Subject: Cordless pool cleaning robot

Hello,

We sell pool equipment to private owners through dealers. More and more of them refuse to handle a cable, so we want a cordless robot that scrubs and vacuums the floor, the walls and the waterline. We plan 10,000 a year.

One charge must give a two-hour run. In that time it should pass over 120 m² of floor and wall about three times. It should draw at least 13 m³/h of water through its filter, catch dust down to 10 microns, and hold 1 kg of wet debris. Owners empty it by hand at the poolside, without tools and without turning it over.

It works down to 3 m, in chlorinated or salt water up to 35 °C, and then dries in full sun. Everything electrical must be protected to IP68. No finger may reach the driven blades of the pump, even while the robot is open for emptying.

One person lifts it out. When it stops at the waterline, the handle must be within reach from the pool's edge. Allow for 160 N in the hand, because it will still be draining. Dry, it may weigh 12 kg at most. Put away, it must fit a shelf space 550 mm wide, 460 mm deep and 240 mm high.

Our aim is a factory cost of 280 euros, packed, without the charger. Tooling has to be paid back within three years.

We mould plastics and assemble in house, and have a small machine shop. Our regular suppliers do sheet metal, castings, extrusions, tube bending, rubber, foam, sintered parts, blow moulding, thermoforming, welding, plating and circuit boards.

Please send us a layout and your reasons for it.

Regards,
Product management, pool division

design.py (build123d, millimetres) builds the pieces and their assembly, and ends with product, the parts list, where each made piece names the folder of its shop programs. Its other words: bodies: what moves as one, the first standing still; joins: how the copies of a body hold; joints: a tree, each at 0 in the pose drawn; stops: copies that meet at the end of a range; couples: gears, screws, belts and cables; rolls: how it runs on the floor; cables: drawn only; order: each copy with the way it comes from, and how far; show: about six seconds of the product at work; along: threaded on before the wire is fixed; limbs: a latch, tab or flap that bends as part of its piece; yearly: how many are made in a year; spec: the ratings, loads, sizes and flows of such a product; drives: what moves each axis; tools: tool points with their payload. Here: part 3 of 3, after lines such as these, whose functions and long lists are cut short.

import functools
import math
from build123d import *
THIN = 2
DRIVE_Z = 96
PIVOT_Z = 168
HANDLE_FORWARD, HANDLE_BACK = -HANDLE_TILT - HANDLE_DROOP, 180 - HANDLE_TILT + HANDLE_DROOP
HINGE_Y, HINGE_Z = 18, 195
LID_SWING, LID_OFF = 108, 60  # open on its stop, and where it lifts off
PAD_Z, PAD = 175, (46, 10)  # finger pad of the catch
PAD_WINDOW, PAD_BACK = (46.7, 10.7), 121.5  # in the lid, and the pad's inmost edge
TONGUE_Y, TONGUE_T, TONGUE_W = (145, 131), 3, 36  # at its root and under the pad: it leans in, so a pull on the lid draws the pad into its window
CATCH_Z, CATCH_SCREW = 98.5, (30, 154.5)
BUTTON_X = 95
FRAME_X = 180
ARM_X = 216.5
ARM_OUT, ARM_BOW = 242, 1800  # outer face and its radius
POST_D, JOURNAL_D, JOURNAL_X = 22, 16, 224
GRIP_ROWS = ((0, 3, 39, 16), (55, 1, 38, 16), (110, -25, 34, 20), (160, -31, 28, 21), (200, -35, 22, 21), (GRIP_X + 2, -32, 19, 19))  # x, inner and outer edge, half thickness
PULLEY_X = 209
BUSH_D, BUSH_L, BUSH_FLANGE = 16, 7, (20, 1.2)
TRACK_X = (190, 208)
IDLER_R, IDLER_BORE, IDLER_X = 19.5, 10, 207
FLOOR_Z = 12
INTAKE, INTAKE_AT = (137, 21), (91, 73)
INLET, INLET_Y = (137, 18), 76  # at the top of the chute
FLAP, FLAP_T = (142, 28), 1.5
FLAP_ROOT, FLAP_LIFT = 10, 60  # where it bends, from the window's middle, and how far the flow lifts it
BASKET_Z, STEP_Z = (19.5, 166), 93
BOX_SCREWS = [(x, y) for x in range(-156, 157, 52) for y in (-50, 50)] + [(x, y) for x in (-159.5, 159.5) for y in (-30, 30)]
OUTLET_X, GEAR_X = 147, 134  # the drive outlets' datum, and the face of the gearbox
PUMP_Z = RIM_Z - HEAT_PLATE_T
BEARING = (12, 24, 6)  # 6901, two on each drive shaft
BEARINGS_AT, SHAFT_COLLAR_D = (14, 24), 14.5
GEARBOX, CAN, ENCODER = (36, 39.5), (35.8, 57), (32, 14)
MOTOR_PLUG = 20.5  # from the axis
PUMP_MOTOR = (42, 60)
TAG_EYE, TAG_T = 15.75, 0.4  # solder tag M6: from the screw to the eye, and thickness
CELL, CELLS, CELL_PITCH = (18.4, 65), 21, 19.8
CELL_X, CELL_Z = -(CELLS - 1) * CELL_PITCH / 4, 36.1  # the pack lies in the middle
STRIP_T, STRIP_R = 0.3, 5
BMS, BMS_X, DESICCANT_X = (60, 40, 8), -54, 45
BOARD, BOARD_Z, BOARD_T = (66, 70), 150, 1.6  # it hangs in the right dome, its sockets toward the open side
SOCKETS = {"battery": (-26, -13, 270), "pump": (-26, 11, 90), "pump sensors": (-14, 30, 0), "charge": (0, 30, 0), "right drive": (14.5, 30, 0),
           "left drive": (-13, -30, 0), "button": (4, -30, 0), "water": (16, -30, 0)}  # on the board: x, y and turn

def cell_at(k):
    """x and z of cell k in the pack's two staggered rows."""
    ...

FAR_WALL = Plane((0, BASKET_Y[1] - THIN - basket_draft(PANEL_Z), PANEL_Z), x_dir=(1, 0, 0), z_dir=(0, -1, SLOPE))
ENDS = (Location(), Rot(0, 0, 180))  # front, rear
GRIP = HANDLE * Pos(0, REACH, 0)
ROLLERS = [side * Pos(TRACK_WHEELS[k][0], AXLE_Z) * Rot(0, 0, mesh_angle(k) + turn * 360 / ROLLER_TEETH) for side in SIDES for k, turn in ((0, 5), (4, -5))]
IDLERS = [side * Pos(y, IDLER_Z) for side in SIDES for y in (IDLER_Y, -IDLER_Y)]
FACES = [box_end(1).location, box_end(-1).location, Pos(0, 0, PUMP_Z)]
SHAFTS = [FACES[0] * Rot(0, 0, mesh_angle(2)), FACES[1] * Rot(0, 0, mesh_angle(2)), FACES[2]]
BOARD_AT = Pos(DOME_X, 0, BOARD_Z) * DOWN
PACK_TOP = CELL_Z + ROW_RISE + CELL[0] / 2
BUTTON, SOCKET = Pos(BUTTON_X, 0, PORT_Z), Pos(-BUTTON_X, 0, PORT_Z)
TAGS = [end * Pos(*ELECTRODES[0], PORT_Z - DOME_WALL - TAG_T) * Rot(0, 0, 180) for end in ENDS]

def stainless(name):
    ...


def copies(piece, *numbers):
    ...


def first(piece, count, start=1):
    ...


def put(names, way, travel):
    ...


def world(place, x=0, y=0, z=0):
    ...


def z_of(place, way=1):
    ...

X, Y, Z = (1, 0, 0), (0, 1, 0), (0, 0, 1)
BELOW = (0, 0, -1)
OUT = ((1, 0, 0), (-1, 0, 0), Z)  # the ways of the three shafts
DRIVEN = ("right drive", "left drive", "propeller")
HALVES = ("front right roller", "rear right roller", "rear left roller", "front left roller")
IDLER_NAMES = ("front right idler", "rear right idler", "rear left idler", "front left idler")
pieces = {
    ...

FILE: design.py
    "Socket seal": {"bought": "ORING 16x1.5", "material": "rubber EPDM"},
    "Electrode": stainless("ISO7045 M6x12"),
    "Electrode seal": {"bought": "ORING 6x1.5", "material": "rubber EPDM"},
    "Solder tag": {"bought": "solder tag M6, straight", "material": "brass, tinned", "finish": "tinned", "grams": 0.362},
    "Electrode nut": stainless("ISO7040 M6"),
    "Cross pin": stainless("ISO2338 3x16"),
    "Motor screw": stainless("ISO7045 M3x8 with locking patch"),
    "Shaft screw": stainless("ISO7045 M4x6 with locking patch"),
    "Washer": stainless("large washer ISO7093 M4, 12 x 1, A4 stainless") | {"grams": 0.8},
    "Pivot washer": stainless("penny washer M5, 20 x 1.2, A4 stainless") | {"grams": 2.8},
    "Pivot screw": stainless("TAPPING 4.2x13"),
    **{f"{use} screw": stainless("TAPPING 3.5x13") for use in ("Housing", "Bracket", "Idler", "Box", "Foot", "Duct", "Spine", "Panel", "Catch", "Frame", "Cheek", "Cover", "Grip")},
    **{f"{use} screw": stainless("TAPPING 2.9x9.5") for use in ("Board", "Top", "Cap")},
}

bodies = {"frame": ["Chassis-1"]}
for n, name in enumerate(DRIVEN, 1):
    train = [f"{piece}-{n}" for piece in ("Gearbox shaft", "Coupling", "Output shaft", "Drive pulley")] + first("Bearing inner ring", 2, 2 * n - 1)
    bodies[name] = (train if n < 3 else ["Pump motor shaft-1", "Propeller-1"]) + [f"{piece}-{n}" for piece in ("Cross pin", "Washer", "Shaft screw")]
for n, name in enumerate(HALVES, 1):
    bodies[name] = [f"{piece}-{n}" for piece in ("Roller pulley", "Roller hub", "Roller tube", "Brush sleeve", "Ring flange", "Climbing ring")] + first("Roller bush", 2, 2 * n - 1)
bodies |= {name: [f"Idler-{n}"] for n, name in enumerate(IDLER_NAMES, 1)}
bodies["handle"] = first("Arm", 2) + first("Arm cap", 2) + first("Grip float", 2) + first("Cap screw", 4) + first("Grip screw", 3) + ["Upper grip-1", "Lower grip-1"]
bodies |= {"front lid": ["Front lid-1"], "rear lid": ["Rear lid-1"], "button": ["Button-1"]}
for n, name in enumerate(("front basket", "rear basket"), 1):
    bodies[name] = [f"Basket-{n}", f"Basket cover-{n}", f"Flap-{n}"] + first("Filter frame", 2, 2 * n - 1) + first("Pleat pack", 2, 2 * n - 1)

# Hubs, pulleys, bushes and centre bands are slip fits, shut in on their axles between the side covers; the cell holders are shut in between the strips
# The bearings are shut in between housing and box, the couplings between their shafts, and the filter panels under the covers
joins = [[f"Cross pin-{n}", shaft, "press"] for n, shaft in enumerate(("Output shaft-1", "Output shaft-2", "Pump motor shaft-1"), 1)]
joins += [[seal, f"Seal housing-{n}", "press"] for n, seal in enumerate(("Shaft seal-1", "Shaft seal-2", "Pump seal-1"), 1)]
joins += [[f"Bearing inner ring-{n}", f"Output shaft-{(n + 1) // 2}", "press"] for n in (1, 2, 3, 4)]
joins += [[f"{piece}-{n}", f"Roller tube-{n}", "press"] for n in (1, 2, 3, 4) for piece in ("Brush sleeve", "Climbing ring")]
joins += [[f"Side float-{n}", f"Side frame-{n}", "press"] for n in (1, 2)]
joins += [[f"Pleat pack-{n}", f"Filter frame-{n}", "glue"] for n in (1, 2, 3, 4)]
joins += [[f"Basket cover-{n}", f"Basket-{n}", "snap"] for n in (1, 2)]
joins += [[f"Flap-{n}", piece, "snap"] for n, piece in enumerate(("Basket-1", "Basket-2", "Chassis-1", "Chassis-1"), 1)]
joins += [[f"Link strip-{k + 1}", f"Cell-{3 * k + n}", "weld"] for k in range(6) for n in range(1, 7)]
joins += [[f"End strip-{k}", f"Cell-{start + n}", "weld"] for k, start in ((1, 0), (2, CELLS - 3)) for n in (1, 2, 3)]
joins += [["Battery pad-1", "Link strip-4", "glue"], ["Battery pad-2", "Link strip-3", "glue"], ["Protection module-1", "Cell-6", "glue"], ["Desiccant-1", "Cell-16", "glue"]]  # adhesive tape

CATCH_TURN = 4.5
joints = [{"name": name, "type": "hinge", "on": "frame", "moves": name, "at": world(face, z=z), "axis": list(axis)}
          for name, face, z, axis in zip(DRIVEN, FACES, (BEARINGS_AT[1] + BEARING[2] / 2, BEARINGS_AT[1] + BEARING[2] / 2, 0), (X, X, Z))]
joints += [{"name": name, "type": "hinge", "on": "frame", "moves": name, "at": world(place, z=PULLEY_X - BUSH_L / 2), "axis": list(X)} for name, place in zip(HALVES, ROLLERS)]
joints += [{"name": name, "type": "hinge", "on": "frame", "moves": name, "at": world(place, z=(TRACK_X[0] + IDLER_X) / 2), "axis": list(X)} for name, place in zip(IDLER_NAMES, IDLERS)]
joints += [
    {"name": "handle", "type": "hinge", "on": "frame", "moves": "handle", "at": [(ARM_X + JOURNAL_X) / 2, 0, PIVOT_Z], "axis": list(X), "range": [HANDLE_FORWARD, HANDLE_BACK], "holds_by": "posed"},  # in water its floats hold it there, and in air it falls to its stop
    # A shut lid is held by its catch, an open one leans past centre on the spine, and a half-open one lifts off
    {"name": "front lid", "type": "hinge", "on": "frame", "moves": "front lid", "at": [FRAME_X + 4, HINGE_Y, HINGE_Z], "axis": [1, 0, 0], "range": [0, LID_SWING], "holds_by": "hand", "after": {"handle": HANDLE_BACK, "front catch": CATCH_TURN}},
    {"name": "rear lid", "type": "hinge", "on": "frame", "moves": "rear lid", "at": [FRAME_X + 4, -HINGE_Y, HINGE_Z], "axis": [-1, 0, 0], "range": [0, LID_SWING], "holds_by": "hand", "after": {"rear catch": CATCH_TURN}},
    # A basket stands on the floor's ribs, and its lid keeps it down against the flow
    {"name": "front basket", "type": "slide", "on": "frame", "moves": "front basket", "at": [0, INTAKE_AT[1], STEP_Z], "axis": list(Z), "range": [0, 150], "comes_out": True, "holds_by": "hand", "after": {"handle": HANDLE_BACK, "front lid": LID_SWING}},
    {"name": "rear basket", "type": "slide", "on": "frame", "moves": "rear basket", "at": [0, -INTAKE_AT[1], STEP_Z], "axis": list(Z), "range": [0, 150], "comes_out": True, "holds_by": "hand", "after": {"rear lid": LID_SWING}},
    {"name": "button", "type": "slide", "on": "frame", "moves": "button", "at": world(BUTTON, z=2), "axis": list(BELOW), "range": [0, 2.5]},
]

limbs = [{"name": f"{end} catch", "of": f"Catch-{n}", "box": [[-30, PAD_BACK - 1, CATCH_Z + 8], [30, TONGUE_Y[0] + 10, PAD_Z + 10]], "at": [0, way * (TONGUE_Y[0] + 1), CATCH_Z + 8], "axis": [way, 0, 0], "range": [0, CATCH_TURN]}
         for n, end, way in ((1, "front", 1), (2, "rear", -1))]
# The flow lifts the flaps in the baskets; out of the pool, the water in the hull pushes those under the drains open
limbs += [{"name": f"{end} {use} flap", "of": f"Flap-{n + k}", "box": [[-FLAP[0], -FLAP_ROOT, -0.5], [FLAP[0], FLAP[1], FLAP_T + 0.5]],
           "at": [way * side * INTAKE_AT[0], way * (y - FLAP_ROOT), z], "axis": [way * side, 0, 0], "range": [0, turn]}
          for use, k, side, y, z, turn in (("intake", 0, 1, INLET_Y, STEP_Z + THIN + FLAP_T / 2, FLAP_LIFT), ("drain", 2, -1, INTAKE_AT[1], FLOOR_Z - FLAP_T / 2, 20))
          for n, end, way in ((1, "front", 1), (2, "rear", -1))]

couples = [{"follows": name, "drive": DRIVEN[k // 2], "between": [f"Roller pulley-{k + 1}", f"Drive pulley-{k // 2 + 1}"], "belt": f"Track-{k // 2 + 1}"} for k, name in enumerate(HALVES)]
couples += [{"follows": name, "drive": DRIVEN[k // 2], "between": [f"Idler-{k + 1}", f"Drive pulley-{k // 2 + 1}"], "belt": f"Track-{k // 2 + 1}", "crossed": True} for k, name in enumerate(IDLER_NAMES)]


def drive_steps(n):
    """Drive n: its outlet goes on from outside, and its gear motor is lowered into the box and pushed out into the coupling's seat."""
    way = OUT[n - 1]
    back = [-v for v in way]
    inner, outer = [[f"Bearing {ring} ring-{k}" for ring in ("inner", "outer")] for k in (2 * n - 1, 2 * n)]
    return [
        {"group": f"outlet {n}", "steps": [
            {"put": [f"Output shaft-{n}"]}, put(inner, back, 14), put(outer, way, 34), put(f"Seal housing-{n}", way, 52), put(f"Shaft seal-{n}", way, 26),
            put(f"Cross pin-{n}", z_of(SHAFTS[n - 1] * Rot(0, 90, 0)), 18), put(f"Housing seal-{n}", back, 10)]},
        put(f"@outlet {n}", way, 20), put(first("Housing screw", 4, 4 * n - 3), way, 30),
        {"group": f"gear motor {n}", "steps": [
            {"put": [f"Gearbox-{n}", f"Drive motor-{n}", f"Gearbox shaft-{n}"]}, put(f"Motor bracket-{n}", way, 46), put(first("Motor screw", 4, 4 * n - 3), way, 25), put(f"Coupling-{n}", way, 16)]},
        {"put": [f"@gear motor {n}"], "path": [[14 * v for v in back], [0, 0, 58]]}, put(first("Bracket screw", 2, 2 * n - 1), Z, 68),
    ]


def roller_steps(n):
    way = OUT[(n - 1) // 2]
    back = [-v for v in way]
    return {"group": HALVES[n - 1], "steps": [
        {"put": [f"Roller tube-{n}"]}, put(f"Roller hub-{n}", back, 20), put(f"Brush sleeve-{n}", way, 170), put(f"Ring flange-{n}", way, 45), put(f"Climbing ring-{n}", way, 30),
        put(f"Roller pulley-{n}", way, 20), put(f"Roller bush-{2 * n - 1}", back, 15), put(f"Roller bush-{2 * n}", way, 15)]}


def basket_steps(n):
    panels = (2 * n - 1, 2 * n)
    ahead = z_of(ENDS[n - 1] * FAR_WALL.location)
    up = z_of(ENDS[n - 1] * FAR_WALL.location * Rot(-90, 0, 0))
    return [*[{"group": f"panel {k}", "steps": [{"put": [f"Filter frame-{k}"]}, put(f"Pleat pack-{k}", ahead, 25)]} for k in panels],
            {"group": f"basket {n}", "steps": [{"put": [f"Basket-{n}"]}, put(f"Flap-{n}", Z, 80), *[put(f"@panel {k}", up, 75) for k in panels], put(f"Basket cover-{n}", Z, 18)]}]


order = [
    {"group": "battery", "steps": [
        {"put": ["Cell holder-1"]}, put(first("Cell", CELLS), Y, 70), put("Cell holder-2", Y, 40),
        put(copies("Link strip", 1, 3, 5) + ["End strip-2"], Y, 10), put(copies("Link strip", 2, 4, 6) + ["End strip-1"], (0, -1, 0), 10),
        put("Battery pad-1", (0, -1, 0), 10), put("Battery pad-2", Y, 10), put(["Protection module-1", "Desiccant-1"], Z, 70)]},
    {"group": "pump", "steps": [
        {"put": ["Box lid-1"]}, put("Heat plate-1", BELOW, 10), put(["Pump motor-1", "Pump motor shaft-1"], BELOW, 60), put(first("Motor screw", 4, 9), Z, 60),
        {"group": "outlet 3", "steps": [{"put": ["Seal housing-3"]}, put("Pump seal-1", Z, 12), put("Housing seal-3", BELOW, 10)]},
        put("@outlet 3", Z, 55), put(first("Housing screw", 4, 9), Z, 55), put("Cross pin-3", X, 18),
        put(["Button seal-1", "Socket seal-1"], Z, 5), put(["Button body-1", "Button-1"], Z, 25), put("Button nut-1", BELOW, 55), put(["Charging socket-1", "Socket cap-1"], Z, 30), put("Socket nut-1", BELOW, 55),
        put(first("Electrode seal", 2), Z, 5), put(first("Electrode", 2), Z, 20), put(first("Solder tag", 2), BELOW, 55), put(first("Electrode nut", 2), BELOW, 55),
        put("Control board-1", BELOW, 30), put(first("Board screw", 4), BELOW, 35),
        put("Propeller-1", Z, 20), put("Washer-3", Z, 5), put("Shaft screw-3", Z, 10)]},
    {"group": "motor unit", "steps": [
        {"put": ["Motor box-1"]}, put("@battery", Z, 105), *drive_steps(1), *drive_steps(2),
        put("Box seal-1", Z, 5), put("@pump", Z, 65), put(first("Box screw", len(BOX_SCREWS)), Z, 65),
        put("Pump duct-1", Z, 55), put(first("Duct screw", 4), Z, 35), put("Outlet grille-1", Z, 10), put("Spine-1", Z, 25), put(first("Spine screw", 2), Z, 25)]},
    {"put": ["Chassis-1"]},
    put(copies("Flap", 3, 4), BELOW, 8),
    put(first("Catch", 2), Z, 30), put(first("Catch screw", 4), Z, 90),
    put(first("End panel", 2), Z, 100), put(first("Panel screw", 4), BELOW, 50),
    put("@motor unit", Z, 175),
    *basket_steps(1), *basket_steps(2), put("@basket 1", Z, 180), put("@basket 2", Z, 180),
    {"put": ["Front lid-1"], "path": [[0, 8, 0], [0, 0, 60]]}, {"put": ["Rear lid-1"], "path": [[0, -8, 0], [0, 0, 60]]},
    *[put(f"Side frame-{n}", OUT[n - 1], 40) for n in (1, 2)],
    *[put(first("Frame screw", 6, 6 * n - 5), OUT[n - 1], 55) for n in (1, 2)],
    put(first("Foot screw", 4), BELOW, 15),
    *[roller_steps(n) for n in (1, 2, 3, 4)],
    *[{"group": f"{end} roller", "steps": [{"put": [f"Axle-{n}"]}, put(f"Centre band-{n}", X, 255), put(f"@{end} right roller", X, 220), put(f"@{end} left roller", OUT[1], 220)]} for n, end in enumerate(("front", "rear"), 1)],
    put("@front roller", Y, 90), put("@rear roller", (0, -1, 0), 90),
    *[step for n, way in zip((1, 2), OUT) for step in (
        put(f"Drive pulley-{n}", way, 40), put(f"Washer-{n}", way, 30), put(f"Shaft screw-{n}", way, 35), put(f"Track-{n}", way, 45),
        put(first("Idler", 2, 2 * n - 1), way, 45), put(first("Washer", 2, 2 * n + 2), way, 30), put(first("Idler screw", 2, 2 * n - 1), way, 40),
        put(f"Side float-{n}", way, 50), put(f"Cheek-{n}", way, 55), put(first("Cheek screw", 2, 2 * n - 1) + [f"Top screw-{n}"], way, 50),
        put(f"Side cover-{n}", way, 30), put(first("Cover screw", 2, 2 * n - 1), way, 45),
        put(f"Arm-{n}", way, 60), put(f"Pivot washer-{n}", way, 20), put(f"Pivot screw-{n}", way, 30), put(f"Arm cap-{n}", way, 12), put(first("Cap screw", 2, 2 * n - 1), way, 20))],
    {"group": "lower grip", "steps": [{"put": ["Lower grip-1"]}, put(first("Grip float", 2), z_of(GRIP), 30)]},

    {"put": ["@lower grip"], "path": [z_of(GRIP, -26), [0, 100, 0]]}, put("Upper grip-1", z_of(GRIP), 30), put(first("Grip screw", 3), z_of(GRIP), 30),
]


def lead(d, colour, *points):
    """A lead inside the motor box; a point may carry the way in which the lead runs there."""
    spots = [Vector(p[:3]) for p in points]
    ways = [Vector(p[3]) if len(p) > 3 else (spots[k + 1] - spots[k]).normalized() + (spots[k] - spots[k - 1]).normalized() for k, p in enumerate(points)]
    return {"d": d, "finish": f"{colour} plastic", "through": [["frame", list(spot), list(way.normalized())] for spot, way in zip(spots, ways)]}


def plug(name, shift=0):
    """The last two points of a lead, which rises into that socket of the board."""
    x, y, turn = SOCKETS[name]
    return [(*world(BOARD_AT, x + (0 if turn else shift), y + (shift if turn else 0), BOARD_T + z), Z) for z in (14, 0)]


def balance_lead(k):
    """From the strip above group k of the cells to the protection module's socket."""
    way, x, socket = (-1) ** k, cell_at(min(3 * k + 3 - k % 2, CELLS - 2))[0], BMS_X + BMS[0] / 2 - 5
    toward, y, pin, top = math.copysign(1, socket - x), way * (CELL[1] / 2 + STRIP_T + 0.5), way * (8 - 2.5 * (k // 2)), PACK_TOP + BMS[2]
    run = [(at, y, PACK_TOP + 2.5 + 0.6 * k, (toward, 0, 0)) for at in (x + 8 * toward, socket - 14 * toward)] if abs(socket - x) > 25 else []
    return lead(1, "orange", (x, y, PACK_TOP - 7, Z), *(run or [(x + 7 * toward, y, PACK_TOP + 3, (toward, 0, 0))]), (socket, way * 22, top + 3, (0, -way, 0)), (socket, pin + way * 4.5, top + 4.5, (0, -way, 0)), (socket, pin, top, BELOW))


BACK, LEFT = (0, -1, 0), (-1, 0, 0)
PLUG_X = GEAR_X - GEARBOX[1] - CAN[1] - ENCODER[1] / 2
PUMP_LEAD = (-PUMP_MOTOR[0] / 2 - 3, PUMP_Z - PUMP_MOTOR[1] + 5.5)
DRIVE_CORES = ((1.5, "red", -5), (1.5, "black", -3), (2.8, "grey", 2))  # diameter, colour and place in the plug
SIDE_Y, LOOM_Y = CELL[1] / 2 + STRIP_T + 1.3, 35.5  # beside the strips, and between the holders' legs and the box's wall
POLE_X = -CELL_X - 2.5
# Rails: VBAT 25.2 V (29.4 V full), 10.5 Ah, from the 7S3P pack through its 20 A protection module and the 10 A fuse F1.
#   +3V3, 0.1 A, comes from the converter U1, which the button starts and the controller keeps on; switched off, the board draws a few microamperes.
#   VM is VBAT behind the switch Q1, 3.7 A on average and 7.5 A at most; the button turns Q1 off. +5V, 20 mA, for the pump's Hall sensors, comes from U5's regulator.
# Right and left drive motor (0.35 A at work, 1 A rated, limited to 1.5 A) with their encoders: H-bridges U3 and U4, two cores and a four-core encoder lead each, to J2 and J3.
# Pump motor (3 A, limited to 4.5 A): gate driver U5 with the bridge Q4 to Q9, three-core lead to J4; its Hall sensors: five-core lead to J5.
# Each group of cells: a balance lead to the protection module, whose thermistor lies between the cells under the pump motor, at the end of its own lead.
# The leads from the pack and the drive motors have 150 mm to spare, so that they are plugged with the lid turned over beside the box; they are drawn short
# Button: J6. Water electrodes, probed through a capacitor with no direct current: J7. Charging socket, 29.4 V 1.7 A: J8 and the diode D1. Gyroscope and accelerometer: U6. No brakes, no fans.
cables = [
    lead(2.4, "red", (POLE_X, SIDE_Y, 38, Z), (POLE_X, SIDE_Y, 62, Z), (86, 27, 90), (80, 21, 114), *plug("battery", 2)),
    lead(2.4, "black", (-POLE_X, -SIDE_Y, 38, Z), (-POLE_X, -SIDE_Y, 64, Z), (-89, -25, 75), (BMS_X - 26, -16, PACK_TOP + 3, BELOW)),
    lead(2.4, "black", (BMS_X + 25, 16, PACK_TOP + 3, Z), (-22, 24, 79), (5, LOOM_Y, 80, X), (52, LOOM_Y, 80, X), (72, 27, 94), (76, 21, 114), *plug("battery", -2)),
    *[balance_lead(k) for k in range(CELLS // 3)],
    lead(1.6, "white", (BMS_X + BMS[0] / 2, -8, PACK_TOP + 1.5, X), (-4, -8, PACK_TOP + 1.5, X), (0, 2, 57, Y), (0, 10, 55, Y)),  # thermistor
    *[lead(d, colour, (-PLUG_X, MOTOR_PLUG - 2, DRIVE_Z - pin, Y), (-14, LOOM_Y, DRIVE_Z - pin, X), (62, LOOM_Y, DRIVE_Z - pin, X), *plug("left drive", pin)) for d, colour, pin in DRIVE_CORES],
    *[lead(d, colour, (PLUG_X, 2 - MOTOR_PLUG, DRIVE_Z - pin, BACK), (46, -LOOM_Y, DRIVE_Z - pin, X), (90, -LOOM_Y, DRIVE_Z - pin, X), *plug("right drive", pin)) for d, colour, pin in DRIVE_CORES],
    lead(3.6, "black", (-3, *PUMP_LEAD, BACK), (0, -35, 84, Z), (14, -28, 108), (40, -18, 118, X), (62, -14, 119, X), *plug("pump")),
    lead(2.4, "white", (5, *PUMP_LEAD, BACK), (7, -33, 81, Z), (18, -29, 103), (42, -21.5, 112, X), (70, -24, 114, X), *plug("pump sensors")),
    *[lead(1.4, "blue", world(BUTTON, 0, 2 * way, -18) + [BELOW], (104, 2 * way, 154.5, X), (135, 8 + way, 154.5, X), (142, 10 + way, 146, BELOW), (132, 18 + way, 126, LEFT), (114 + way, 27, 125, LEFT), *plug("button", way)) for way in (-1, 1)],
    *[lead(1.8, colour, world(SOCKET, 2.5 * way, 0, -23) + [BELOW], (1.5 * way - BUTTON_X, -7, 132), (-84, -24, 119 - way), (-58, -LOOM_Y, 116 - way, X), (84, -LOOM_Y, 116 - way, X), *plug("charge", 1.25 * way))
      for colour, way in (("red", -1), ("black", 1))],
    lead(1.4, "yellow", world(TAGS[0], TAG_EYE, 0, -0.2) + [BELOW], (124, 20, 160, X), (135, 22, 156, X), (142, 22, 146, BELOW), (131, 27, 128, LEFT), *plug("water", 1)),
    lead(1.4, "yellow", world(TAGS[1], TAG_EYE, 0, -0.2) + [BELOW], (-112, -4, 142), (-88, 24, 122), (-58, LOOM_Y, 118, X), (98, LOOM_Y, 118, X), *plug("water", -1)),
]

# Water, 15 m3/h: intakes, throats, chutes, flaps, 0.4 m2 of pleats, hull, guard, duct, propeller, grille. The hull stands at about 1.5 kPa of suction, which draws lids and drain flaps shut.
# On a wall the jet presses with 6.4 N, and the suction between skirts and rollers with 15 N or more, against 6.1 to 7.1 N of weight.
# Service: baskets and lids come off by hand; spine and box lid then give way to the board, and four screws to the gear motors and the pack. A track is changed behind its own side's arm, cover and cheek.
product = {
    "name": "Cordless pool cleaning robot",
    "yearly": 10000,
    "pieces": pieces,
    "bodies": bodies,
    "joins": joins,
    "joints": joints,
    "limbs": limbs,
    "couples": couples,
    "stops": [{"joint": "handle", "at": HANDLE_FORWARD, "between": ["Lower grip-1", "Cheek-1"]}, {"joint": "handle", "at": HANDLE_BACK, "between": ["Upper grip-1", "Cheek-1"]}]
    + [{"joint": f"{end.lower()} lid", "at": at, "between": [f"{end} lid-1", other]} for n, end in enumerate(("Front", "Rear"), 1) for at, other in ((0, f"End panel-{n}"), (LID_SWING, "Spine-1"))],
    "rolls": {"along": [0, 1, 0], "wheels": [[name, f"Brush sleeve-{n}"] for n, name in enumerate(HALVES, 1)], "driven_by": HALVES[0]},  # the tracks run round with the rollers, and carry too
    "drives": [{"joint": name, "by": [f"Gearbox-{n}", f"Gearbox shaft-{n}"], "rated": 3, "peak": 4.5, "speed": 360, "brake": False} for n, name in enumerate(DRIVEN[:2], 1)]
    + [{"joint": "propeller", "by": ["Pump motor-1", "Pump motor shaft-1"], "rated": 0.19, "peak": 0.25, "speed": 18000, "brake": False}],
    "tools": [{"on": f"Basket-{n}", "at": [0, way * INTAKE_AT[1], STEP_Z], "payload_kg": 0.5} for n, way in ((1, 1), (2, -1))],  # wet debris
    "cables": cables,
    "order": order,
    "show": [
        {"move": {"front intake flap": FLAP_LIFT, "rear intake flap": FLAP_LIFT}, "seconds": 0.2},
        {"move": {"right drive": -360, "left drive": -360, "propeller": 2160}, "seconds": 2, "steady": True},
        {"move": {"right drive": 0, "left drive": 0, "propeller": 4320}, "seconds": 2, "steady": True},
        {"move": {"front intake flap": 0, "rear intake flap": 0, "handle": HANDLE_BACK}, "seconds": 0.8},
        {"move": {"front catch": CATCH_TURN}, "seconds": 0.3},
        {"move": {"front lid": LID_SWING}, "seconds": 0.8},
        {"move": {"front catch": 0}, "seconds": 0.1},
        {"move": {"front basket": 120}, "seconds": 0.8},
    ],
    "spec": {
        "size": [2 * ARM_OUT, None, None], "volts": 25.2, "watts": 95, "run_hours": 2,
        "ip": 68,  # of the motor box; all else floods
        "grams": 10500,
        "loads": [
            {"on": "Upper grip-1", "newtons": 160, "way": z_of(GRIP * Rot(-90, 0, 0)), "at": world(GRIP, 40, GRIP_ROWS[0][1], 2)},  # lifted out, with the water that has not yet drained
            {"joint": "handle", "newtons": 100},  # a hand that leans on it at its stop
            {"in": "Motor box-1", "bar": 0.5},  # the leak test; in use the water presses from outside
        ],
    },
}
